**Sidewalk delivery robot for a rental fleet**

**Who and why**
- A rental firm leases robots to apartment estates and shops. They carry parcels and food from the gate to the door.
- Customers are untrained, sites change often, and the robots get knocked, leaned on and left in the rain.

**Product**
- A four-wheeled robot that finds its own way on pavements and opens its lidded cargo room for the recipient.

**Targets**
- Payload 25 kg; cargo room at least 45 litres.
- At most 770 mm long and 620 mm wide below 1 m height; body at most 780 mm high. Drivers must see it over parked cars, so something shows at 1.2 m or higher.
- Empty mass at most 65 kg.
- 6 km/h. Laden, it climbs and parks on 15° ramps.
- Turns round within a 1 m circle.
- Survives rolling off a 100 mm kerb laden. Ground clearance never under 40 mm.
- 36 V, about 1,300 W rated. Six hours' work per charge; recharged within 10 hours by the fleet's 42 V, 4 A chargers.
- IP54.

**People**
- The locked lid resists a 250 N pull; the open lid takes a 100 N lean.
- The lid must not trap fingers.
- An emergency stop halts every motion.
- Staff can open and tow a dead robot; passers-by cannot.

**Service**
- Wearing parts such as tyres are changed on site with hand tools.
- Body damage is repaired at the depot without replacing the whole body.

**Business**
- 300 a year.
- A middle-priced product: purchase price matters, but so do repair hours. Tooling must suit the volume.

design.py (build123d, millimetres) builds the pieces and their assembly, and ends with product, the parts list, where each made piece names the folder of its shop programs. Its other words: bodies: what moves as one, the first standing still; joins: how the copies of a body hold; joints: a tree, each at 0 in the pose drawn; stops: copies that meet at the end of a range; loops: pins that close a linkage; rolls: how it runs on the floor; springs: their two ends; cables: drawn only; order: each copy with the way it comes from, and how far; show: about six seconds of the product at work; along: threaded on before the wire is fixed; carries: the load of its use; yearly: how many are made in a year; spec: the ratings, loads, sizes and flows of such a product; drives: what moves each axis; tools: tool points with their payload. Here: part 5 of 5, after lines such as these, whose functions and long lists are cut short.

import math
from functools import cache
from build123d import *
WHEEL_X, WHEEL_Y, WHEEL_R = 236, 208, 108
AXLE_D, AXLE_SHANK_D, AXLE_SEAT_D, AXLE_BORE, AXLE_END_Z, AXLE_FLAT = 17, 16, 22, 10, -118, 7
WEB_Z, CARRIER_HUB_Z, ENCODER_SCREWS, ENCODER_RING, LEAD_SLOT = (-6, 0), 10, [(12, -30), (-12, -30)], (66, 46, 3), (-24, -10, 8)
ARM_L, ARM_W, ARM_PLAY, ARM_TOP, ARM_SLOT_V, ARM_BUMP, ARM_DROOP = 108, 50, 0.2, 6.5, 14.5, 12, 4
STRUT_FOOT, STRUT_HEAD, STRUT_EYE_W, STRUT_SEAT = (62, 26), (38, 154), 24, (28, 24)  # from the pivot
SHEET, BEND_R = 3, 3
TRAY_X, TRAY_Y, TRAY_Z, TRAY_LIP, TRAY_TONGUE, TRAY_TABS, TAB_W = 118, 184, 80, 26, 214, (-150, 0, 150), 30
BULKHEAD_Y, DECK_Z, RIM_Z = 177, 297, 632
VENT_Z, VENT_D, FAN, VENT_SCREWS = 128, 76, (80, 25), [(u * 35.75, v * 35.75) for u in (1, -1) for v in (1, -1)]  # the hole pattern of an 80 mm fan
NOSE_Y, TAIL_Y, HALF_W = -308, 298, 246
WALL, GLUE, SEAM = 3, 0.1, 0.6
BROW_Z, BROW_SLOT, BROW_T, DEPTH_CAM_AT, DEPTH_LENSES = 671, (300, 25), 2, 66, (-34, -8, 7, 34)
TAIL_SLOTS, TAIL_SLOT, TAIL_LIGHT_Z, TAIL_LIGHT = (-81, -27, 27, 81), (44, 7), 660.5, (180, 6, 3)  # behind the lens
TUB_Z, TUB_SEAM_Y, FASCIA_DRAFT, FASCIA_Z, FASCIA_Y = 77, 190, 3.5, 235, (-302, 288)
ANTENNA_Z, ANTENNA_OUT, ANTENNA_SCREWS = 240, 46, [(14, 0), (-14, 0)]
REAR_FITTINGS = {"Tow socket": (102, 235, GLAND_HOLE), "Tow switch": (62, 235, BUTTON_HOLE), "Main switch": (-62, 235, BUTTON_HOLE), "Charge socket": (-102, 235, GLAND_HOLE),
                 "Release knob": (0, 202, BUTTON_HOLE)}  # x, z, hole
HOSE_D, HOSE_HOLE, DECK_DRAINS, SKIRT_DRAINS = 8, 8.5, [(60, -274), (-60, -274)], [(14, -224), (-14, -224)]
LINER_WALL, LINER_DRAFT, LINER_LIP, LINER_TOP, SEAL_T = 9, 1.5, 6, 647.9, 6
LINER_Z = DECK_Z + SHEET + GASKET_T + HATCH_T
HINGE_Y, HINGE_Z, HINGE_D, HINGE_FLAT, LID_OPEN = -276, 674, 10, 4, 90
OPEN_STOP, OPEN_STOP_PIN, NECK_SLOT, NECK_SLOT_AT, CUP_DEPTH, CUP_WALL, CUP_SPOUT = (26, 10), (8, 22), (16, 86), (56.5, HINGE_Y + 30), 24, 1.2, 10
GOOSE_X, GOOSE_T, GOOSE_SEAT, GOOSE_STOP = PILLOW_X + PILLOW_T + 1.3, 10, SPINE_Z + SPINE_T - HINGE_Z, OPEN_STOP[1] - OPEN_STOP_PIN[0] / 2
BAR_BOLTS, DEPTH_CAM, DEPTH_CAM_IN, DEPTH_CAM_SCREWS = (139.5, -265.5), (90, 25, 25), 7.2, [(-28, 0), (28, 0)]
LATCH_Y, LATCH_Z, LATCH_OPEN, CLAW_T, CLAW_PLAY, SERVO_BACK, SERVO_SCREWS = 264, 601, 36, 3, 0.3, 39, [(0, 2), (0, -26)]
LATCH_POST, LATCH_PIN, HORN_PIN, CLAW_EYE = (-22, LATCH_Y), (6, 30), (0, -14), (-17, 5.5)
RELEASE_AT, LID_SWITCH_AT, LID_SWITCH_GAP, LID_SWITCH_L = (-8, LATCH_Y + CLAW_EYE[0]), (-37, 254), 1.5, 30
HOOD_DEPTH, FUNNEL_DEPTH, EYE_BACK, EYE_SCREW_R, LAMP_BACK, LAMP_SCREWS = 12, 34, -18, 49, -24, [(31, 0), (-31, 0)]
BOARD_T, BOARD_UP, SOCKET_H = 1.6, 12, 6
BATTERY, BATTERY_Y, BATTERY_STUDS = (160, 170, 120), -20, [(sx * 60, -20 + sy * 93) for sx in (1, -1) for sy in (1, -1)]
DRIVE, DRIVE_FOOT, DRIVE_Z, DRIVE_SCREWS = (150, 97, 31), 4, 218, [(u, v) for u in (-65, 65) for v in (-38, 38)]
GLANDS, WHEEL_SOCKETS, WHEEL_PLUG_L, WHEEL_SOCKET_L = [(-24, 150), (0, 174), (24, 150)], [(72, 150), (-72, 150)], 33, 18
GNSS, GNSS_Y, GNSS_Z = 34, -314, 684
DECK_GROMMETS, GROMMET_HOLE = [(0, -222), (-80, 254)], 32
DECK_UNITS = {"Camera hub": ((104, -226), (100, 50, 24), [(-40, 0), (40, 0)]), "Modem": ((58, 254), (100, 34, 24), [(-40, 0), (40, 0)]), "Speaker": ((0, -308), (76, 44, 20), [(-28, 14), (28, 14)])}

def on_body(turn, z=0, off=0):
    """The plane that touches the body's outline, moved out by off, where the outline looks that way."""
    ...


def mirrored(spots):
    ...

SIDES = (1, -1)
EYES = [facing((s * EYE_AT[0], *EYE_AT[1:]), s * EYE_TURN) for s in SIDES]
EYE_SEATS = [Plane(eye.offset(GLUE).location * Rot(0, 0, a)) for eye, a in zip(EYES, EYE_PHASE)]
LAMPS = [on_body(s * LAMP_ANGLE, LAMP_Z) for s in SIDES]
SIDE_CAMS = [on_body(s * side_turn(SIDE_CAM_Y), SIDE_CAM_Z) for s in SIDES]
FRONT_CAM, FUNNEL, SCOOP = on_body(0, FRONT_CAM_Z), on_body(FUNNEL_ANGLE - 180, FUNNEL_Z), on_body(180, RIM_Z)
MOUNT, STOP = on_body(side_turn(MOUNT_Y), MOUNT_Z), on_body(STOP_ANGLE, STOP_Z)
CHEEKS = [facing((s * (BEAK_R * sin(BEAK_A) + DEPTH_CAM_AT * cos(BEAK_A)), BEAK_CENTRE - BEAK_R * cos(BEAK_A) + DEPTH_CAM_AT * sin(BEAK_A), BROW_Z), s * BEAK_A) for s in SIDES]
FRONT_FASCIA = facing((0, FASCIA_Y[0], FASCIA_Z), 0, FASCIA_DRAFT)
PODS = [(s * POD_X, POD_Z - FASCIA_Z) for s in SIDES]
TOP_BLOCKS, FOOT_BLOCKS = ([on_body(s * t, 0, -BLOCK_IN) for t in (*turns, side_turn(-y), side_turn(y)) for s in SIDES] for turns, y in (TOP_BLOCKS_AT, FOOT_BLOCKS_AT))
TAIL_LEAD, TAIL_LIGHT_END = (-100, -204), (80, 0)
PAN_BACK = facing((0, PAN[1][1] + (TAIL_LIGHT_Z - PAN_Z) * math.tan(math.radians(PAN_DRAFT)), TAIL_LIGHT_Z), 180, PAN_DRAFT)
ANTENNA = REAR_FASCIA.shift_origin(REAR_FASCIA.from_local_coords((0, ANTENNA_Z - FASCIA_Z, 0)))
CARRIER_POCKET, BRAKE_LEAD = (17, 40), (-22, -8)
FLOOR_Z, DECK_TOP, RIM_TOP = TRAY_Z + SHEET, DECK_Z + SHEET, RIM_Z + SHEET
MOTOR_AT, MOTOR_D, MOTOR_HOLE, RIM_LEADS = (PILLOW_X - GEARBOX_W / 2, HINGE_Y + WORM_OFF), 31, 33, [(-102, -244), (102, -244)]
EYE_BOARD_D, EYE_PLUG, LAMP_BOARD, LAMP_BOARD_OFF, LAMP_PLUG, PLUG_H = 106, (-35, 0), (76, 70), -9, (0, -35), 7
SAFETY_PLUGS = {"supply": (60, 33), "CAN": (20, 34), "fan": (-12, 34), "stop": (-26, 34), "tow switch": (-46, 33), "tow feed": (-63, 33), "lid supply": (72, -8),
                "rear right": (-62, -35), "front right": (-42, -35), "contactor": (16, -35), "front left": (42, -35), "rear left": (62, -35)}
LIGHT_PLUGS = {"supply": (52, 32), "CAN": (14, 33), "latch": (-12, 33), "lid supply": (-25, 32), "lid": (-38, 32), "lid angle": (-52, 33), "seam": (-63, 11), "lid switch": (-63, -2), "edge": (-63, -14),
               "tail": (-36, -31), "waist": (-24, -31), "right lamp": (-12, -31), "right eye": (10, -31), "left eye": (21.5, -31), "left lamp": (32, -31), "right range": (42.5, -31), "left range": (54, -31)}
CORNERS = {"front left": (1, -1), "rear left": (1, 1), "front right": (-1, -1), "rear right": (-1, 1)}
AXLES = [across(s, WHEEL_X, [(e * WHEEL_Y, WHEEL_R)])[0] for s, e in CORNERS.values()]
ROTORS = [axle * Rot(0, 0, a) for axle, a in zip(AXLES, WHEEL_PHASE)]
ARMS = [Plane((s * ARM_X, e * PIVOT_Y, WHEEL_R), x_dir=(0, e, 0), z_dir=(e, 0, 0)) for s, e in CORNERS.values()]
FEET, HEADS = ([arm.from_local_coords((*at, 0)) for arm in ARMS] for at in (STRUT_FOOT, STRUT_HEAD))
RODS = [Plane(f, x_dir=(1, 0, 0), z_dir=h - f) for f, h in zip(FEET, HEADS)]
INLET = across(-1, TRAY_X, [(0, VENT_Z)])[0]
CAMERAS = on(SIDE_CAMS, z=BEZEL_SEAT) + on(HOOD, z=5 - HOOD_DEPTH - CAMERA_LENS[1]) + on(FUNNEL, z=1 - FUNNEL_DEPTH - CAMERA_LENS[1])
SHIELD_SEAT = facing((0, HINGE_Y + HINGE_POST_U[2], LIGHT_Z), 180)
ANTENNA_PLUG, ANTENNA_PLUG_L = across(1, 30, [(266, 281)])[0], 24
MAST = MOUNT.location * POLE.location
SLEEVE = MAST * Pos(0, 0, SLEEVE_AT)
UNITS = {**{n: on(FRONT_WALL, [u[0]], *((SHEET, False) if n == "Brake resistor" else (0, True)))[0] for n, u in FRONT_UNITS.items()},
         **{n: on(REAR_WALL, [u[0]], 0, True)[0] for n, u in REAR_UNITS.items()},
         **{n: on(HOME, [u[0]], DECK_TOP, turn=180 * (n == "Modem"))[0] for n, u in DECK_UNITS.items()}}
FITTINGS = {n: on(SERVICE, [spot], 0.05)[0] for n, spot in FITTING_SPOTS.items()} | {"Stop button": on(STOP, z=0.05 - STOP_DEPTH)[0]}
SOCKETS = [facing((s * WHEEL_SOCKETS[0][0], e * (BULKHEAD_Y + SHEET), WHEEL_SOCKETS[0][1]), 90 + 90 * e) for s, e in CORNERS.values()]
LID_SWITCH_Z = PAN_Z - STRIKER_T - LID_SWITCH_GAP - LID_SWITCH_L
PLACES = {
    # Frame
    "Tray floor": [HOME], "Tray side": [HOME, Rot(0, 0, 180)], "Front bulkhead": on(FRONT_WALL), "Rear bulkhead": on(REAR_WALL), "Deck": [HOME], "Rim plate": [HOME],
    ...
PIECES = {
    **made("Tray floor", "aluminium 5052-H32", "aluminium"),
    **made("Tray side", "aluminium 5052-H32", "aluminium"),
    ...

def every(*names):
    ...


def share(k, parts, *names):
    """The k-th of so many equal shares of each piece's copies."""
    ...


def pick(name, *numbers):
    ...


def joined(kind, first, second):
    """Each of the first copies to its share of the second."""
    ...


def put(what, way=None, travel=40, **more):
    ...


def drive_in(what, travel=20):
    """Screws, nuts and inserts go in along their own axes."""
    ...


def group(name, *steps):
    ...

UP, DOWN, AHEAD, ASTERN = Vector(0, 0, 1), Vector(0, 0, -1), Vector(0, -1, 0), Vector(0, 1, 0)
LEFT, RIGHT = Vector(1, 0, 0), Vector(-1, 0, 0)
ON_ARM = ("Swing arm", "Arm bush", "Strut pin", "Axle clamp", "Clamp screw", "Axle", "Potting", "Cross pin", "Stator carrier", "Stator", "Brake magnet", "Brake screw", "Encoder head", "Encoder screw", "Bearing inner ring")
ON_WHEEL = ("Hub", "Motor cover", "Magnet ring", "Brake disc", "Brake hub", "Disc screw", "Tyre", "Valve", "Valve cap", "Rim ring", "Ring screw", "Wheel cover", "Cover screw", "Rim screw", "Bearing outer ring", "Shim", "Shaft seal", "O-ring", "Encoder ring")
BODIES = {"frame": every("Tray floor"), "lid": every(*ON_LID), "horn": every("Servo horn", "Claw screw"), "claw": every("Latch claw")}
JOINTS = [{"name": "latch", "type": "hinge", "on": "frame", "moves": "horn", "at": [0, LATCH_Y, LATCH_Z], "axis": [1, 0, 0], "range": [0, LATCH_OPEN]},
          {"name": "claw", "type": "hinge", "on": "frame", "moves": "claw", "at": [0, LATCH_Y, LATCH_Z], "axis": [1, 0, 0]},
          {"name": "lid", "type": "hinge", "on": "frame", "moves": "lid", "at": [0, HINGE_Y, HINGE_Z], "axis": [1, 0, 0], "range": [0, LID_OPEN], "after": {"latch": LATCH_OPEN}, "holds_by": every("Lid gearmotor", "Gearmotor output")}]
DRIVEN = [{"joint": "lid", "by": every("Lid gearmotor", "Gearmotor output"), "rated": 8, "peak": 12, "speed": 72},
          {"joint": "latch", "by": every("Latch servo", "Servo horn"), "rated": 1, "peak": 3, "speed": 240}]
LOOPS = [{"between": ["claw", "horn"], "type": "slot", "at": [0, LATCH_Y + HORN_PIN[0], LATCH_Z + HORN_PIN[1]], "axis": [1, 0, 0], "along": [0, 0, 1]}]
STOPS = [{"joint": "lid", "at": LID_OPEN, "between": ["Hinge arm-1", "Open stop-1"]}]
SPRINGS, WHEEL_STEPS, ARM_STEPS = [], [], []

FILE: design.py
# Laden (80 kg), a wheel needs 5.5 Nm on a ramp of 15 degrees; in a turn on the spot on dry paving, 12.7 Nm on average and 20 Nm on the loaded diagonal, for a second or two
for k, (corner, (side, end)) in enumerate(CORNERS.items()):
    arm, wheel, strut, stroke = (f"{corner} {part}" for part in ("arm", "wheel", "strut", "stroke"))
    own = lambda *names: share(k, 4, *names)
    out, up_strut = Vector(side, 0, 0), RODS[k].z_dir
    BODIES |= {arm: own(*ON_ARM), wheel: own(*ON_WHEEL), strut: own("Damper body"), stroke: own("Damper rod", "Bump stop", "Spring retainer")}
    JOINTS += [{"name": arm, "type": "hinge", "on": "frame", "moves": arm, "at": ARMS[k].origin, "axis": [end, 0, 0], "range": [-ARM_DROOP, ARM_BUMP], "holds_by": "load"},
               {"name": wheel, "type": "hinge", "on": arm, "moves": wheel, "at": AXLES[k].position, "axis": [1, 0, 0]},
               {"name": strut, "type": "hinge", "on": "frame", "moves": strut, "at": HEADS[k], "axis": [1, 0, 0]},
               {"name": stroke, "type": "slide", "on": strut, "moves": stroke, "at": FEET[k], "axis": up_strut}]
    LOOPS += [{"between": [stroke, arm], "at": FEET[k], "axis": [1, 0, 0]}]
    STOPS += [{"joint": arm, "at": at, "between": own("Swing arm", "Buffer")} for at in (-ARM_DROOP, ARM_BUMP)]
    SPRINGS += [{"copy": own("Strut spring")[0], "from": [stroke, FEET[k] + up_strut * STRUT_SEAT[0]], "to": [strut, HEADS[k] - up_strut * STRUT_SEAT[1]]}]
    DRIVEN += [{"joint": wheel, "by": own("Stator", "Magnet ring"), "rated": 7.5, "peak": 22.5, "speed": 1050, "brake": True}]
    bearings = list(zip(own("Bearing inner ring"), own("Bearing outer ring")))
    ARM_STEPS += [group(strut, put(own("Damper body", "Damper rod", "Bump stop")), put(own("Strut spring"), -up_strut, 120),  # the damper is drawn out, and the retainer slips in under the spring
                        put(own("Spring retainer"), path=[-up_strut * 2, RIGHT * 30], aside={own("Damper rod")[0]: -up_strut * 4})),
                  group(arm, put(own("Swing arm")), *drive_in(own("Arm bush")), put(f"@{strut}", up_strut, 40), put(own("Strut pin"), out, 60)), put(f"@{arm}", out, 70)]
    WHEEL_STEPS += [group(f"{corner} hub", put(own("Hub")), put(list(bearings[1]), -out, 70), put(own("Brake hub"), -out, 55), *drive_in(own("Disc screw")), put(own("Magnet ring"), -out, 50)),
                    group(f"{corner} cover", put(own("Motor cover")), put(own("Shim"), out, 25), put(list(bearings[0]), out, 25), put(own("Encoder ring"), out, 15), put(own("O-ring"), out, 15)),
                    group(f"{corner} tyre", put(own("Tyre")), put(own("Valve"), Plane(ROTORS[k]).y_dir, 10)),
                    group(wheel, put(own("Axle")), put(own("Stator carrier"), out, 65), *drive_in(own("Cross pin"), 62), put(own("Stator"), out, 70),
                          put(own("Brake magnet", "Brake disc"), out, 40), *drive_in(own("Brake screw")), put(own("Encoder head"), -out, 25), *drive_in(own("Encoder screw")),
                          put(own("Potting"), in_place="poured"), put(f"@{corner} hub", out, 70), put(f"@{corner} cover", -out, 110), *drive_in(own("Rim screw")), put(own("Shaft seal"), -out, 85),
                          put(f"@{corner} tyre", out, 85), *drive_in(own("Valve cap"), 12), put(own("Rim ring"), out, 20), *drive_in(own("Ring screw"))),
                    put(f"@{wheel}", out, 90), put(own("Axle clamp"), UP, 15), *drive_in(own("Clamp screw") + own("Wheel plug"))]

PANEL_OF_BLOCK = ["Front panel"] * 2 + ["Rear panel"] * 2 + ["Left panel", "Right panel"] * 2
JOINS = [
    *[[a, b, "weld"] for a in every("Front bulkhead", "Rear bulkhead") for b in every("Tray floor", "Tray side")], *joined("weld", "Tray side", "Tray floor"), *joined("weld", "Stay", "Tray side"),  # TIG
    *joined("weld", "Air duct", "Tray side"),
    *joined("glue", every("Tray side", "Front bulkhead", "Rear bulkhead"), "Deck"),  # screwed down on a bead of sealant
    *joined("press", "Stay nut", "Stay"), *joined("press", "Drive nut", "Tray side"), *joined("press", "Vent nut", "Air duct"), *joined("press", "Service nut", "Service panel"), *joined("press", "Bar nut", "Rim plate"), *joined("press", "Latch pin", "Latch post"),
    *joined("press", every("Tray nut", "Battery stud") + every("Standoff")[:6], "Tray floor"), *joined("press", "Lip nut", "Tray side"), *joined("press", every("Deck nut", "Ledge spacer"), "Deck"), *joined("press", every("Standoff")[6:], "Board shield"),
    *joined("press", "Spine nut", "Lid spine"), *joined("press", "Bracket nut", "Latch bracket"), *joined("snap", "Grommet", every("Deck", "Rim plate")),
    *joined("clamp", "Spring retainer", "Damper rod"), *joined("press", "Arm bush", "Swing arm"), *joined("press", "Strut pin", "Swing arm"), *joined("press", "Hinge bush", "Hinge block"), *joined("press", "Open stop", "Hinge block"),
    *joined("press", "Stator carrier", "Axle"), *joined("press", "Cross pin", "Axle"), *joined("press", "Cross pin", "Stator carrier"), *joined("glue", "Potting", "Axle"),
    # The outer rings turn under the load, and sit tight. Bushes, pins and seals are drawn at their nominal size
    *joined("press", every("Bearing outer ring")[::2], "Motor cover"), *joined("press", every("Bearing outer ring")[1::2], "Hub"), *joined("press", "Shaft seal", "Motor cover"),
    *joined("press", "Tyre", "Hub"), *joined("press", "Buffer", pick("Pivot pin", 3, 4, 7, 8)),
    *joined("glue", "Stator", "Stator carrier"), *joined("glue", "Magnet ring", "Hub"), *joined("glue", "Encoder ring", "Motor cover"),  # retaining compound
    *joined("glue", "Valve", "Tyre"),
    *joined("press", "Block insert", every("Panel block")[1::2]), *joined("press", every("Mount insert", "Pole insert"), "Flag mount"),  # set with heat; drawn at the size of their holes, without the knurl that melts in
    # Fittings are bonded to the formed covers with methacrylate
    *joined("glue", "Panel block", [f"{p}-1" for p in PANEL_OF_BLOCK]), *joined("glue", every("Eye ring", "Lamp housing"), "Front panel"), *joined("glue", "Eye lens", "Eye ring"),
    *joined("glue", every("Lamp lens", "Visor nut", "Visor gasket"), "Visor"), *joined("glue", "Foot seal", "Waist ledge"),
    *[["Rim bead-1", piece, "glue"] for piece in every("Rim plate", "Front panel", "Rear panel", "Left panel", "Right panel", "Finger scoop")],
    *joined("glue", "Seam bead", every("Left panel", "Right panel")), *joined("glue", "Seam bead", 2 * every("Front panel", "Rear panel")),
    *joined("glue", every("Neck cup", "Motor seal"), "Rim plate"), *joined("glue", "Motor seal", "Lid gearmotor"),
    *joined("glue", every("Brow window", "Camera hood", "Seam seal", "GNSS antenna"), "Visor"), *joined("glue", "Camera gasket", "Brow window"),
    *joined("glue", "Camera bezel", every("Left panel", "Right panel")), *joined("glue", "Mount backing", "Left panel"), *joined("glue", every("Camera funnel", "Finger scoop", "Stop well"), "Rear panel"),
    *joined("glue", "Sensor pod", "Front skirt"), *joined("glue", "Range sensor", "Sensor pod"), *joined("glue", "Antenna", "Antenna mount"), *joined("glue", "Waist light", "Waist ledge"),
    *[["Rim trim-1", panel, "glue"] for panel in every("Left panel", "Right panel", "Rear panel", "Finger scoop")],
    *joined("glue", every("Inner lid", "Tail lens", "Seam edge", "Lid grip"), "Lid"), *joined("glue", every("Lid spine", "Tail light"), "Inner lid"), *joined("glue", "Lid seal", "Cargo liner"), *joined("glue", "Hatch gasket", "Deck"),
    *joined("glue", every("Flag wing", "Flag pole"), "Flag sleeve"),
]


def with_blocks(panel):
    """The steps that bond its blocks to a panel."""
    steps = [put(panel)]
    for k, name in enumerate(PANEL_OF_BLOCK):
        if name == panel:
            foot, top = share(k, len(TOP_BLOCKS), "Panel block")
            steps += [group(f"block {k + 1}", put([top]), *drive_in(pick("Block insert", k + 1), 10)), put(f"@block {k + 1}", -TOP_BLOCKS[k].z_dir, 20), put([foot], -FOOT_BLOCKS[k].z_dir, 20)]
    return steps


def with_camera(name, holder, k):
    return group(name, put(holder), put(pick("Camera", k + 1), -Plane(CAMERAS[k]).z_dir, 30), *drive_in(share(k, 4, "Camera screw"), 12))


def screwed_on(*names):
    return [step for name in names for step in (*drive_in(name, 20), *drive_in(f"{name} screw", 12))]


def face_steps(k):
    eye, lamp, own = EYES[k].z_dir, LAMPS[k].z_dir, lambda *names: share(k, 2, *names)
    return [group(f"eye {k + 1}", put(own("Eye ring")), put(own("Eye lens"), eye, 12), put(own("Eye board"), -eye, 10), *drive_in(own("Eye screw"), 12)), put(f"@eye {k + 1}", eye, 40),
            group(f"lamp {k + 1}", put(own("Lamp housing")), put(own("Lamp board"), -lamp, 10), *drive_in(own("Lamp screw"), 12)), put(f"@lamp {k + 1}", -lamp, 25)]


# Every machine screw has a locking patch, which also seals those that pass through the tray or a hub
ORDER = [
    put("Tray floor"), put("Tray side", UP, 10), put("Front bulkhead", AHEAD, 45), put("Rear bulkhead", ASTERN, 45),
    *[step for k, (side, _) in enumerate(CORNERS.values()) for step in (group(f"stay {k + 1}", put(share(k, 4, "Stay")), *drive_in(share(k, 4, "Stay nut"), 6)), put(f"@stay {k + 1}", LEFT * side, 10))],
    *drive_in(every("Tray nut", "Lip nut", "Drive nut"), 8), put(every("Battery stud") + every("Standoff")[:6], DOWN, 20),
    *[step for k, side in enumerate(SIDES) for step in (group(f"duct {k + 1}", put(share(k, 2, "Air duct")), *drive_in(share(k, 2, "Vent nut"), 6)), put(f"@duct {k + 1}", LEFT * side, 10))],
    put("Fan", DOWN, 95), *drive_in("Fan screw", 15), put("Safety board", UP, 20), *drive_in(every("Board screw")[:6], 10),
    *screwed_on("Brake resistor"), *drive_in(every("Gland", "Wheel socket"), 22), *drive_in(every("Gland nut")[:10], 18), *drive_in("Motor drive", 20), *drive_in("Drive screw", 40),
    *drive_in("Pivot pin", 10), *drive_in(every("Pin screw")[:8], 14), *drive_in("Buffer", 60), *drive_in(every("Strut spacer")[:4], 10), *ARM_STEPS,
    *drive_in(every("Strut spacer")[4:], 10), *drive_in("Outer plate", 20), *drive_in(every("Pin screw")[8:] + every("Stay screw"), 14), *drive_in("Strut bolt", 75), *drive_in("Strut nut", 12),
    *screwed_on("Fuse holder", "Contactor", "Converter", "Computer"), put("Battery", UP, 230), *drive_in("Battery nut", 12),
    put("Belly", DOWN, 230), *drive_in(every("Tub screw")[:4], 12), put("Air filter", DOWN, 10), put("Air grille", DOWN, 10), *drive_in("Filter screw", 12), *WHEEL_STEPS,
    group("front panel", *with_blocks("Front panel"), *face_steps(0), *face_steps(1)),
    group("rear panel", *with_blocks("Rear panel"), with_camera("funnel", "Camera funnel", 3), put("@funnel", FUNNEL.z_dir, 80), put("Finger scoop", AHEAD, 20),
          group("stop", put("Stop well"), *drive_in("Stop button", 62), *drive_in(pick("Button nut", 1), 42)), put("@stop", STOP.z_dir, 70)),
    group("left panel", *with_blocks("Left panel"), with_camera("left bezel", pick("Camera bezel", 1), 0), put("@left bezel", SIDE_CAMS[0].z_dir, 30),
          group("mount", put("Flag mount"), *drive_in(every("Mount insert", "Pole insert"), 10)), put("@mount", MOUNT.z_dir, 20), put("Mount backing", -MOUNT.z_dir, 10), *drive_in("Mount screw", 14)),
    group("right panel", *with_blocks("Right panel"), with_camera("right bezel", pick("Camera bezel", 2), 1), put("@right bezel", SIDE_CAMS[1].z_dir, 30)),
    group("camera bar", put("Camera bar"), put("Depth camera", UP, 10), *drive_in("Depth camera screw", 26)),
    group("lid drive", put(pick("Hinge block", 1)), *drive_in(pick("Hinge bush", 1), 20), put(every("Lid gearmotor", "Gearmotor output"), RIGHT, 10), *drive_in("Gearmotor screw", 22)),
    group("latch", put("Latch bracket"), *drive_in("Bracket nut", 6), put(every("Latch servo", "Servo horn"), RIGHT, 10), *drive_in("Servo screw", 10), *drive_in("Claw screw", 10)),
    group("rim", put("Rim plate"), put("@lid drive", UP, 80), put(pick("Hinge block", 2), UP, 10), *drive_in(pick("Hinge bush", 2), 20), put("Hinge post", DOWN, 10), *drive_in(every("Rim plate screw", "Bar nut"), 27),
          put("Motor seal", in_place="poured"), put("Neck cup", DOWN, 10),
          group("shield", put("Board shield"), put(every("Standoff")[6:], AHEAD, 15)), put("@shield", ASTERN, 10), *drive_in("Shield screw", 12), put("Light board", ASTERN, 10), *drive_in(every("Board screw")[6:], 10),
          put("@latch", DOWN, 10), *drive_in(every("Top screw")[8:], 12),
          group("latch post", put("Latch post"), put("Latch pin", LEFT, 20), put("Claw spacer", LEFT, 20), put("Latch claw", LEFT, 10)), put("@latch post", RIGHT, 6), *drive_in(pick("Latch post screw", 1), 14),
          put("Lid switch", UP, 20), *drive_in("Switch nut", 18), put(every("Grommet")[2:], UP, 12)),
    group("service panel", put("Service panel"), *drive_in("Service nut", 6), *drive_in(every(*REAR_FITTINGS), 45), *drive_in(every("Button nut")[1:] + every("Gland nut")[10:], 42)),
    group("upper body", put("Deck"), *drive_in("Deck nut", 6), put("Ledge spacer", DOWN, 40), put(every("Grommet")[:2], UP, 12), put("@service panel", DOWN, 10), *drive_in("Service screw", 12), *screwed_on(*DECK_UNITS),
          put("Post", UP, 10), *drive_in(every("Post screw")[:4], 14), put("Waist ledge", UP, 320), put("Foot seal", UP, 320),
          put("@front panel", AHEAD, 160), put("@rear panel", ASTERN, 160), put("@left panel", LEFT, 40), put("@right panel", RIGHT, 40), *drive_in("Foot screw", 320), put("Seam bead", in_place="poured"),
          put("@rim", UP, 360), *drive_in(every("Post screw")[4:] + pick("Latch post screw", 2) + every("Hinge post screw"), 18), *drive_in(every("Top screw")[:8], 12),
          put("Waist light", DOWN, 30), put("Rim trim", UP, 60), put("Rim bead", in_place="poured")),
    put("@upper body", UP, 130), *drive_in("Deck screw", 12), put("Antenna plug", DOWN, 10),
    group("front skirt", put("Front skirt"), *[s for k in (1, 2) for s in (group(f"pod {k}", put(pick("Sensor pod", k)), put(pick("Range sensor", k), -FRONT_FASCIA.z_dir, 20)), put(f"@pod {k}", FRONT_FASCIA.z_dir, 25))]),
    group("rear skirt", put("Rear skirt"), *drive_in("Antenna mount", 10), *drive_in("Antenna screw", 12)),
    put("@front skirt", AHEAD, 160), put("@rear skirt", ASTERN, 160), put("Towing eye", DOWN, 10), *drive_in("Towing screw", 14),
    *drive_in(every("Tub screw")[4:] + every("Lip screw"), 12), *drive_in("Antenna", 20),
    put("Hatch gasket", UP, 350), put("Hatch spacer", UP, 10), put("Hatch", UP, 350), *drive_in("Hatch screw", 12), put("Cargo liner", UP, 350), put("Lid seal", UP, 40),
    group("inner lid", put("Inner lid"), group("spine", put("Lid spine"), *drive_in("Spine nut", 6)), put("@spine", UP, 50), put("Tail light", ASTERN, 20),
          put("Hinge arm", AHEAD, 110), put("Striker", DOWN, 10), *drive_in(every("Arm screw", "Lid screw"), 14)),
    group("lid", put("Lid"), put("Tail lens", UP, 25), put("Seam edge", DOWN, 45), put("@inner lid", DOWN, 70), put("Lid grip", DOWN, 15)),
    put("@lid", path=[[0, 10.6, 0], [0, 0, 90]]), put("Hinge shaft", LEFT, 130), *drive_in("Boss screw", 8), *drive_in("Open stop", 24), put("@camera bar", UP, 40), *drive_in("Bar screw", 26),
    group("visor", put("Visor"), put("Brow window", ASTERN, 30), put("Camera gasket", ASTERN, 30), with_camera("hood", "Camera hood", 2), put("@hood", ASTERN, 20),
          put("GNSS antenna", ASTERN, 90), put("Seam seal", ASTERN, 40), *drive_in("Lamp lens", 15), put("Visor nut", ASTERN, 15), put("Visor gasket", ASTERN, 100)),
    put("@visor", AHEAD, 140), *drive_in(every("Ear screw", "Visor screw"), 18),  # from inside, with the lid open and the liner lifted out
    *drive_in("Wheel cover", 20), *drive_in("Cover screw", 14),
    group("flag", put("Flag sleeve"), put("Flag wing", Plane(SLEEVE).z_dir, 145), put("Flag pole", -Plane(MAST).z_dir, 45)), put("@flag", Plane(MAST).z_dir, 95), *drive_in("Pole screw", 10),
]

# ================================================================ Wiring
def lead(d, *way, finish="black rubber"):
    """A cable along straight runs, bent to three or four diameters at the corners; a body's name holds for the points after it."""
    body, points = "frame", []
    for item in way:
        if isinstance(item, str):
            body = item
        else:
            points.append((body, Vector(item)))
    runs = [b - a for (_, a), (_, b) in zip(points, points[1:])]
    needs = [0, *[(4.4 if body == "frame" else 3) * d * math.tan(math.radians(u.get_angle(v) / 2)) for (body, _), u, v in zip(points[1:], runs, runs[1:])], 0]
    room = [1, *[min((run.length - 1.5) / (a + b + 1e-6), 1) for run, a, b in zip(runs, needs, needs[1:])], 1]
    bends = [need * min(room[k:k + 2]) for k, need in enumerate(needs)]
    through = [[points[k + end][0], points[k + end][1] + run.normalized() * bends[k + end] * (1 - 2 * end), run.normalized()] for k, run in enumerate(runs) for end in (0, 1)]
    return {"d": d, "finish": finish, "through": through}


def at(place, *points):
    return [((place.location if isinstance(place, Plane) else place) * Pos(p)).position for p in points]


def safety_plug(name, rise):
    return at(PLACES["Safety board"][0], *[(*SAFETY_PLUGS[name], BOARD_T + PLUG_H + up) for up in (rise, 0)])


def light_plug(name, rise, x=None, z=None):
    """So far in front of the board: from a height z, up or down at x beside it, and across to the plug."""
    out, plug = at(PLACES["Light board"][0], *[(*LIGHT_PLUGS[name], BOARD_T + PLUG_H + up) for up in (rise, 0)])
    return [*[(x or out.X, out.Y, z)] * bool(z), *[(x, out.Y, out.Z)] * bool(x), out, plug]


def drive_plug(side, y, drop):
    x, z = side * (TRAY_X - SHEET - DRIVE[2] / 2), DRIVE_Z - DRIVE[1] / 2 - SOCKET_H
    return [(x, y, z - drop), (x, y, z)]


def computer_plug(x, drop):
    return at(UNITS["Computer"], *[(-x, -45 - SOCKET_H - down, 26) for down in (drop, 0)])


def hub_plug(x, rise):
    return at(UNITS["Camera hub"], *[(x, -25 - SOCKET_H / 2, 17 + up) for up in (rise, 0)])


def to_hub(start, z, x):
    """From that x across to a plug of the camera hub, behind the hinge posts and under the light board."""
    out, plug = hub_plug(x, z - DECK_TOP - 17)
    return [(start, SHIELD_SEAT.origin.Y + 9, z), (58, SHIELD_SEAT.origin.Y + 9, z), out, plug]


def along_neck(x, *way):
    """Beside the right hinge arm through its slot, and across to the frame near the hinge's axis."""
    return [*[(-GOOSE_X - GOOSE_T - 2.5, HINGE_Y + u, HINGE_Z + v) for u, v in way], (x, HINGE_Y + 2, HINGE_Z - 18), (x, HINGE_Y + 2, HINGE_Z - 3), "frame"]


def inward(x, end, z, outside=50, inside=20):
    """Through the nearest gland into the tray, z above its middle."""
    z += min(GLANDS, key=lambda gland: abs(gland[0] - x))[1]
    return [(x, end * (BULKHEAD_Y + outside), z), (x, end * (BULKHEAD_Y - inside), z)]


def upward(k, u, v, top):
    """Through a grommet in the deck."""
    return [(DECK_GROMMETS[k][0] + u, DECK_GROMMETS[k][1] + v, z) for z in (DECK_Z - 30, top)]


def past_battery(x, z):
    return [(x, 96, z), (x, -130, z)]


def past_liner(side, z, *turns):
    return [on_body(side * turn, z, -14).origin for turn in turns]


def wheel_leads(k, corner, side, end):
    """Phases, encoder and brake leave through the hollow axle and reach the wheel's plug in a slack loop; the socket's own leads go on inside the tray."""
    def out(u, v):
        loop = (side * 102 + end * u, end * (WHEEL_Y + 37) + side * u, WHEEL_R + 10 + v)
        return [*at(AXLES[k], (u, v, AXLE_END_Z - 16 + side * end * u)), loop, "frame", *at(SOCKETS[k], *[(u, v, WHEEL_PLUG_L + z) for z in (42, 0)])]

    tail = lambda u, v, reach: at(SOCKETS[k], *[(u, v, -WHEEL_SOCKET_L - z) for z in (0, reach)])
    arm, to_board = f"{corner} arm", [] if end > 0 else past_battery(side * 84, 140)[::-1]
    return [lead(5, arm, *at(AXLES[k], (0, 48, -24.8), (0, 37, -24.8), (0, 24, -12.6), (0, 1.8, -12.6)), *out(0, 1.8)),
            lead(2.5, arm, *at(AXLES[k], (1.5, -21, -17), (1.5, -3, -17)), *out(1.5, -3)),
            lead(2.5, arm, *at(AXLES[k], (*BRAKE_LEAD, WEB_Z[1]), (*BRAKE_LEAD, -17), (-14.5, -19.5, -17), (-1.5, -19.5, -17), (-1.5, -3, -17)), *out(-1.5, -3)),
            lead(5, *tail(0, 1.8, 18), (side * 99, end * 118, 135), *drive_plug(side, end * 52, 28)),
            lead(2.5, *tail(-side * end * 3, -3, 12), (side * 106, end * 124, 143), *drive_plug(side, end * 63, 20)),
            lead(2.5, *tail(side * end * 1.5, -3, 12), *to_board, *safety_plug(corner, 36))]


def camera_lead(k, z, *way):
    socket = at(CAMERAS[k], (0, -18, -11))[0]
    return lead(3, socket, (socket.X, socket.Y, z), *way)


WAIST_END, TRIM_END = (-80, -325), on_body(-67, 655, -WALL)
RED, BATTERY_TOP, FUSE_Z, CONTACT_Z = "#c0281e rubber", FLOOR_Z + BATTERY[2] + 8, 189.5, 231.5
battery_plug = lambda x, rise: [(x, BATTERY_Y + 60, BATTERY_TOP + up) for up in (0, rise)]
converter_plug = lambda x, drop: [(x, 161, 197 - down) for down in (0, drop)]
modem_plug = lambda x, reach: at(UNITS["Modem"], *[(x, -17 - SOCKET_H - out, 12) for out in (0, reach)])
behind = lambda name, depth: at(FITTINGS[name], (0, 0, -depth), (0, 0, -depth - 18))
round_liner = lambda z: [(-50, 282, z), *past_liner(-1, z, 160, 140, 120, 100, 93, 87, 70, 50)]

# Rails:  36 V from the battery through the 60 A fuse and the contactor to both drives (6 mm2 leads): 23 A rated, 55 A at most, as the drives limit it; through the 10 A fuse to the converter
#         12 V from the converter, 15 A: computer, hub and modem 4.3 A, safety board 6.5 A at most (7.5 A fuse), light board 3 A (5 A fuse)
#         SAFE, the 12 V behind the safety board's two relays in series: contactor coil, brakes, lid motor and latch servo. Each NC contact of the stop button holds one relay (30 mA), so it cuts all six drives
#         5 V from the camera hub, 2 A: cameras; 5 V from each drive: encoders and Hall sensors; 5 V on each eye board: its LEDs; 3.3 V on the other boards: controller and lid angle sensor
# The main switch wakes the battery's protection board; the charging socket goes through the 5 A fuse and its diode to the battery's charging port
# Wheel motors (1.3 Nm/A: 5.8 A rated, 17 A peak) and their encoders: the drive on their side, by the 5 mm and 2.5 mm leads through the axle and the wheel's plug
# Brakes (0.75 A each for 0.3 s to release, then half voltage by PWM) and contactor coil (0.33 A): MOSFETs of the safety board, which reads the contactor's mirror contact and the relays' NC contacts
# The tow switch frees the brakes past stop button and controller, and locks the contactor out; it is fed from the 12 V rail or, on a dead robot, from a 12 V pack on the tow socket
# Lid motor (2 A rated, 3 A peak): H-bridge of the light board, on SAFE like the latch servo; lid angle sensor, lid switch, both safety edges, range sensors and all lights: its other plugs
# The lid shuts its last 15 degrees at a fifth of its speed, so that it stops within the give of either edge; after a stop, 35 N at its grip slip the clutch and free what is caught
# Fan (0.2 A): the safety board's 12 V. Cameras and speaker: the hub; hub and modem: the computer, whose leads also feed them; both antennas: the modem; drives and boards: the computer's CAN bus
# Driving, the pack gives 137 W (12 V loads 94 W at 92 %, wheels 35 W): nine tenths of its 1008 Wh last 6.6 hours
# Only the 36 V leads are single cores; all others hold their own return. The glands' inserts with a hole for each lead are left out
CABLES = [
    *[cable for k, (corner, (side, end)) in enumerate(CORNERS.items()) for cable in wheel_leads(k, corner, side, end)],
    # 36 V
    lead(6, *battery_plug(10, 32), (12, 86, 243), (12, 96, FUSE_Z), (32, 136, FUSE_Z), (32, 159, FUSE_Z), finish=RED),
    lead(6, (72, 159, FUSE_Z), (72, 112, FUSE_Z), (72, 112, CONTACT_Z), (72, 148, CONTACT_Z), finish=RED),
    *[lead(6, (32 + 3 * s, 148, CONTACT_Z), (32 + 3 * s, 116, CONTACT_Z), (s * 90, 96, 172), (s * 92, 92, 120), *drive_plug(s, 25, 44), finish=RED) for s in SIDES],
    *[lead(6, *battery_plug(7 * s - 11, 22), (s * 68, 84, 228), (s * 100, 84, 110), *drive_plug(s, 13, 54)) for s in SIDES],
    lead(5, (72, 164, 187), (72, 164, 165), (40, 132, 165), (-20, 132, 165), *converter_plug(-33, 27)[::-1], finish=RED),
    lead(4, *battery_plug(18, 16), (-6, 104, 220), (-26, 122, 178), *converter_plug(-26, 19)[::-1]),
    lead(3, *behind("Main switch", 34), *inward(-26, 1, -2, inside=26), (-38, 100, 219), *battery_plug(-11, 12)[::-1]),
    lead(4, *behind("Charge socket", 20), *inward(22, 1, 1.5, 56), (48, 164, 158), (48, 164, 187)),
    lead(4, (56, 159, FUSE_Z), (56, 120, FUSE_Z), (30, 80, 256), *battery_plug(2, 45)[::-1]),
    lead(3, *at(UNITS["Brake resistor"], (45, 0, 8), (58, 0, 8), (58, 8, 46)), *inward(24, -1, -3), (90, -128, 128), *drive_plug(1, -14, 36)),
    # 12 V and the stop circuit
    lead(5, *converter_plug(-61, 24), (-44, 142, 160), (-40, 142, 128), *safety_plug("supply", 28)),
    lead(5, *converter_plug(-66, 20), (-62, 118, 166), *past_battery(-87, 100), *computer_plug(-40, 76)),
    lead(5, *converter_plug(-71, 18), (-80, 122, 172), *past_battery(-95, 100), *inward(-24, -1, 1.8, inside=34)[::-1], *upward(0, -6, 5, 352), *light_plug("supply", 20, z=392)),
    lead(4, *safety_plug("lid supply", 22)[::-1], (95, 84, 100), (95, -130, 100), (40, -134, 160), *inward(0, -1, 0, 42, 18)[::-1], *upward(0, 0, 9, 322), (-25, -206, 350), *light_plug("lid supply", 18, z=385)),
    lead(3.5, (52, 148, CONTACT_Z), (52, 128, CONTACT_Z), *safety_plug("contactor", 50)),
    lead(4, *at(FITTINGS["Stop button"], (0, -9.5, -34), (0, -170, -34)), (104, 264, 410), (0, 284, 390), (-50, 280, 390), *upward(1, -3, -6, 376)[::-1], *inward(-22.5, 1, 1.5, 44, 30), *safety_plug("stop", 16)),
    lead(4, *behind("Tow switch", 34), *inward(2, 1, 0, inside=22), *safety_plug("tow switch", 34)),
    lead(3, *behind("Tow socket", 20), (20, 246, 190), *inward(-2, 1, 0, 56, 16), *safety_plug("tow feed", 26)),
    lead(2.5, *at(INLET, (0, 0, 0), (0, 0, -32)), (-86, 76, VENT_Z), *safety_plug("fan", 20)),
    # CAN and data
    *[lead(3, *computer_plug(4 * s, 66)[::-1], (s * 96, -128, 122), *drive_plug(s, -24, 42)) for s in SIDES],
    lead(3, *drive_plug(-1, -14, 50)[::-1], (-106, 20, 98), (-88, 112, 120), *safety_plug("CAN", 22)),
    lead(3, *computer_plug(0, 43)[::-1], *inward(-24, -1, -3, 56)[::-1], *upward(0, -7, -4, 378), *light_plug("CAN", 15, z=400)),
    lead(5, *computer_plug(36, 80)[::-1], (30, -111, 110), *inward(24, -1, 1.8, inside=66)[::-1], *upward(0, 6, 5, 345), (50, -236, 345), *hub_plug(-38, 28)),
    lead(4, *modem_plug(25, 16), (-40, 290, 322), *upward(1, 3, 0, 323)[::-1], (-56, 234, 254), *inward(26, 1, -1, inside=40), *past_battery(87, 100), *computer_plug(44, 76)),
    # The antenna's lead hangs in a loop, which lets the rear skirt come off, and parts at its plug
    lead(2, *modem_plug(-25, 23), (-50, 298, 322), *upward(1, -5, 3, 322)[1:], (-85, 257, 281), *at(ANTENNA_PLUG, (0, 0, -70), (0, 0, 0))),
    lead(2, *at(ANTENNA_PLUG, *[(0, v, ANTENNA_PLUG_L + z) for v, z in ((0, 0), (0, 56), (-22, 56), (-22, -24))]), *at(ANTENNA, (0, 0, -34), (0, 0, ANTENNA_OUT - 4), (0, 4, ANTENNA_OUT + 0.7))),
    lead(2, *modem_plug(0, 17), (58, 294, 328.5), (58, 262, 328.5), (58, 262, 460), (0, 282, 460), *round_liner(460), *[(-98, -253, z) for z in (460, GNSS_Z + 4)], *[(x, GNSS_Y + 10, GNSS_Z + 4) for x in (-58, -GNSS / 2)]),
    lead(3, *at(UNITS["Speaker"], (12, 22, 10), (12, 44, 10), (18, 44, 38)), *to_hub(26, 354, 36)),
    # Cameras
    camera_lead(0, 560, (218.5, -112, 500), (218.5, -180, 500), *past_liner(1, 500, 62, 50), *hub_plug(21, 130)),
    camera_lead(1, 500, *past_liner(-1, 500, 87, 70, 50), *to_hub(-140, 378, -5)),
    camera_lead(2, 400, *to_hub(0, 362, -21)),
    camera_lead(3, 490, *past_liner(-1, 490, 120, 100, 93, 87, 70, 50), *to_hub(-150, 370, -13)),
    *[lead(3.5, *at(cheek, (s * 30, 0, -DEPTH_CAM_IN - DEPTH_CAM[2])), (s * 103, -249, BROW_Z), (s * 103, -249, 550), *way) for s, cheek, way in zip(SIDES, CHEEKS, (hub_plug(13, 170), to_hub(-90, 386, 5)))],
    # Lights, lid, latch and range sensors
    *[lead(3, *at(eye, *[(*EYE_PLUG, EYE_BACK - BOARD_T - PLUG_H - back) for back in (0, 24)]), *light_plug(f"{name} eye", 32, s * 112, 398)) for name, s, eye in zip(("left", "right"), SIDES, EYE_SEATS)],
    *[lead(3, *at(lamp, *[(0, LAMP_PLUG[1], LAMP_BACK - BOARD_T - PLUG_H - back) for back in (0, 16)]), *light_plug(f"{name} lamp", 26, s * 135, 530)) for name, s, lamp in zip(("left", "right"), SIDES, LAMPS)],
    *[lead(3, *at(FRONT_FASCIA, (*pod, -14), (*pod, -40), (pod[0], -56, -40), (s * 70, -56, -66), (s * 70, 20, -66)), *upward(0, 2 * s, -8, z), *light_plug(f"{name} range", rise, 86, z + 8))
      for name, s, pod, z, rise in zip(("left", "right"), SIDES, PODS, (396, 402), (14, 20))],
    lead(3, *[(WAIST_END[0], WAIST_END[1] + back, 312) for back in (0, 40)], *light_plug("waist", 20, -104, 312)),
    *[lead(d, *[(MOTOR_AT[0] + x, MOTOR_AT[1] + 8, z) for z in (HINGE_Z - 103, 545)], *[(back, -260, z) for z in (500, low)], *light_plug(name, 18, z=low))
      for name, d, x, back, low in (("lid", 4, 3, -18, 394), ("lid angle", 3, -3, -25, 402))],
    lead(3, *[(22, LATCH_Y, z) for z in (LATCH_Z - 35, 450)], (0, 282, 450), *round_liner(450), *light_plug("latch", 26, -120)),
    lead(3, *[(*LID_SWITCH_AT, z) for z in (LID_SWITCH_Z, 480)], *round_liner(480), *light_plug("lid switch", 26, -125)),
    lead(2.5, *at(TRIM_END, (0, 0, 0), (0, 0, -12)), (-204, -224, 640), (-140, -238, 640), *[(-108, -240, z) for z in (654, 560)], *light_plug("edge", 14, -110, 520)),
    # The lid's two leads follow the right hinge arm and cross to the frame near the hinge's axis
    lead(2.5, "lid", *at(PAN_BACK, *[(*TAIL_LIGHT_END, z) for z in (0, -14)]), (TAIL_LEAD[0], 230, TAIL_LIGHT_Z), (*TAIL_LEAD, TAIL_LIGHT_Z), (*TAIL_LEAD, 642),
         *along_neck(-72, (54, -33), (36, -52), (10, -52), (0, -28)), (-92, -248, HINGE_Z - 3), (-94, -244, 600), *light_plug("tail", 14, -94, 540)),
    lead(2.5, "lid", (-85, -229, 694), (-85, -223, 664), *along_neck(-80, (48, -28), (33, -45), (14, -45), (7, -28)), (-97, -246, HINGE_Z - 3), (-99, -238, 600), *light_plug("seam", 11, -99, 540)),
    # The latch's release cord and its sheath, which ends under the deck; the hoses that drain the neck cups
    lead(1.5, "claw", *[(x, RELEASE_AT[1], LATCH_Z + CLAW_EYE[1]) for x in (0, RELEASE_AT[0])], "frame", *[(*RELEASE_AT, z) for z in (540, DECK_Z)], finish="steel"),
    lead(4, *at(FITTINGS["Release knob"], (0, 0, -34), (0, 0, -62)), (RELEASE_AT[0], 222, 245), *[(*RELEASE_AT, z) for z in (272, DECK_Z)]),
    *[lead(HOSE_D, *[(*cup, z) for z in (RIM_Z - GLUE - CUP_DEPTH - CUP_WALL - CUP_SPOUT, 572)], (*deck, 515), (*deck, 250), (*skirt, 130), (*skirt, TUB_Z - 1), finish="grey plastic")
      for cup, deck, skirt in zip(mirrored([NECK_SLOT_AT]), DECK_DRAINS, SKIRT_DRAINS)],
]

bumps = lambda end, angle: {f"{end} {side} arm": angle for side in ("left", "right")}
product = {
    "name": "Sidewalk delivery robot", "yearly": 300, "pieces": PIECES, "bodies": BODIES, "joins": JOINS, "joints": JOINTS, "stops": STOPS, "loops": LOOPS, "springs": SPRINGS,
    "drives": DRIVEN, "cables": CABLES, "order": ORDER,
    "rolls": {"along": [0, -1, 0], "wheels": [[f"{corner} wheel", f"Tyre-{k + 1}"] for k, corner in enumerate(CORNERS)]},
    "tools": [{"on": "Cargo liner-1", "at": [0, 20, LINER_Z + LINER_WALL], "payload_kg": 25}],
    "carries": [{"on": ["Cargo liner-1"], "newtons": 250}],
    "spec": {"size": [None, 690, 1350], "grams": 52000, "volts": 36, "watts": 1300, "run_hours": 6,
             "ip": 54,  # motors, cargo room, the panels' seams and the lid's rim are sealed, the rim plate drains by hoses, and the tray breathes through filters; the boards in the body are varnished
             "loads": [{"on": "Lid-1", "newtons": 250, "way": [0, 0, 1], "at": [0, TAIL_Y - 3, 665]}]},  # a hand that pulls at the latched lid
    "show": [{"move": {"roll": 300}, "seconds": 1}, *[{"move": {"roll": roll, **bumps(end, angle)}, "seconds": 0.25} for roll, end, angle in ((375, "front", ARM_BUMP), (450, "front", 0), (525, "rear", ARM_BUMP), (600, "rear", 0))],
             {"light": True, "seconds": 0.3}, {"move": {"latch": LATCH_OPEN}, "seconds": 0.3}, {"move": {"lid": LID_OPEN}, "seconds": 1.4},
             {"move": {"lid": 0}, "seconds": 1.3}, {"move": {"latch": 0}, "seconds": 0.3}, {"move": {"roll": 0}, "seconds": 1.2}],
}
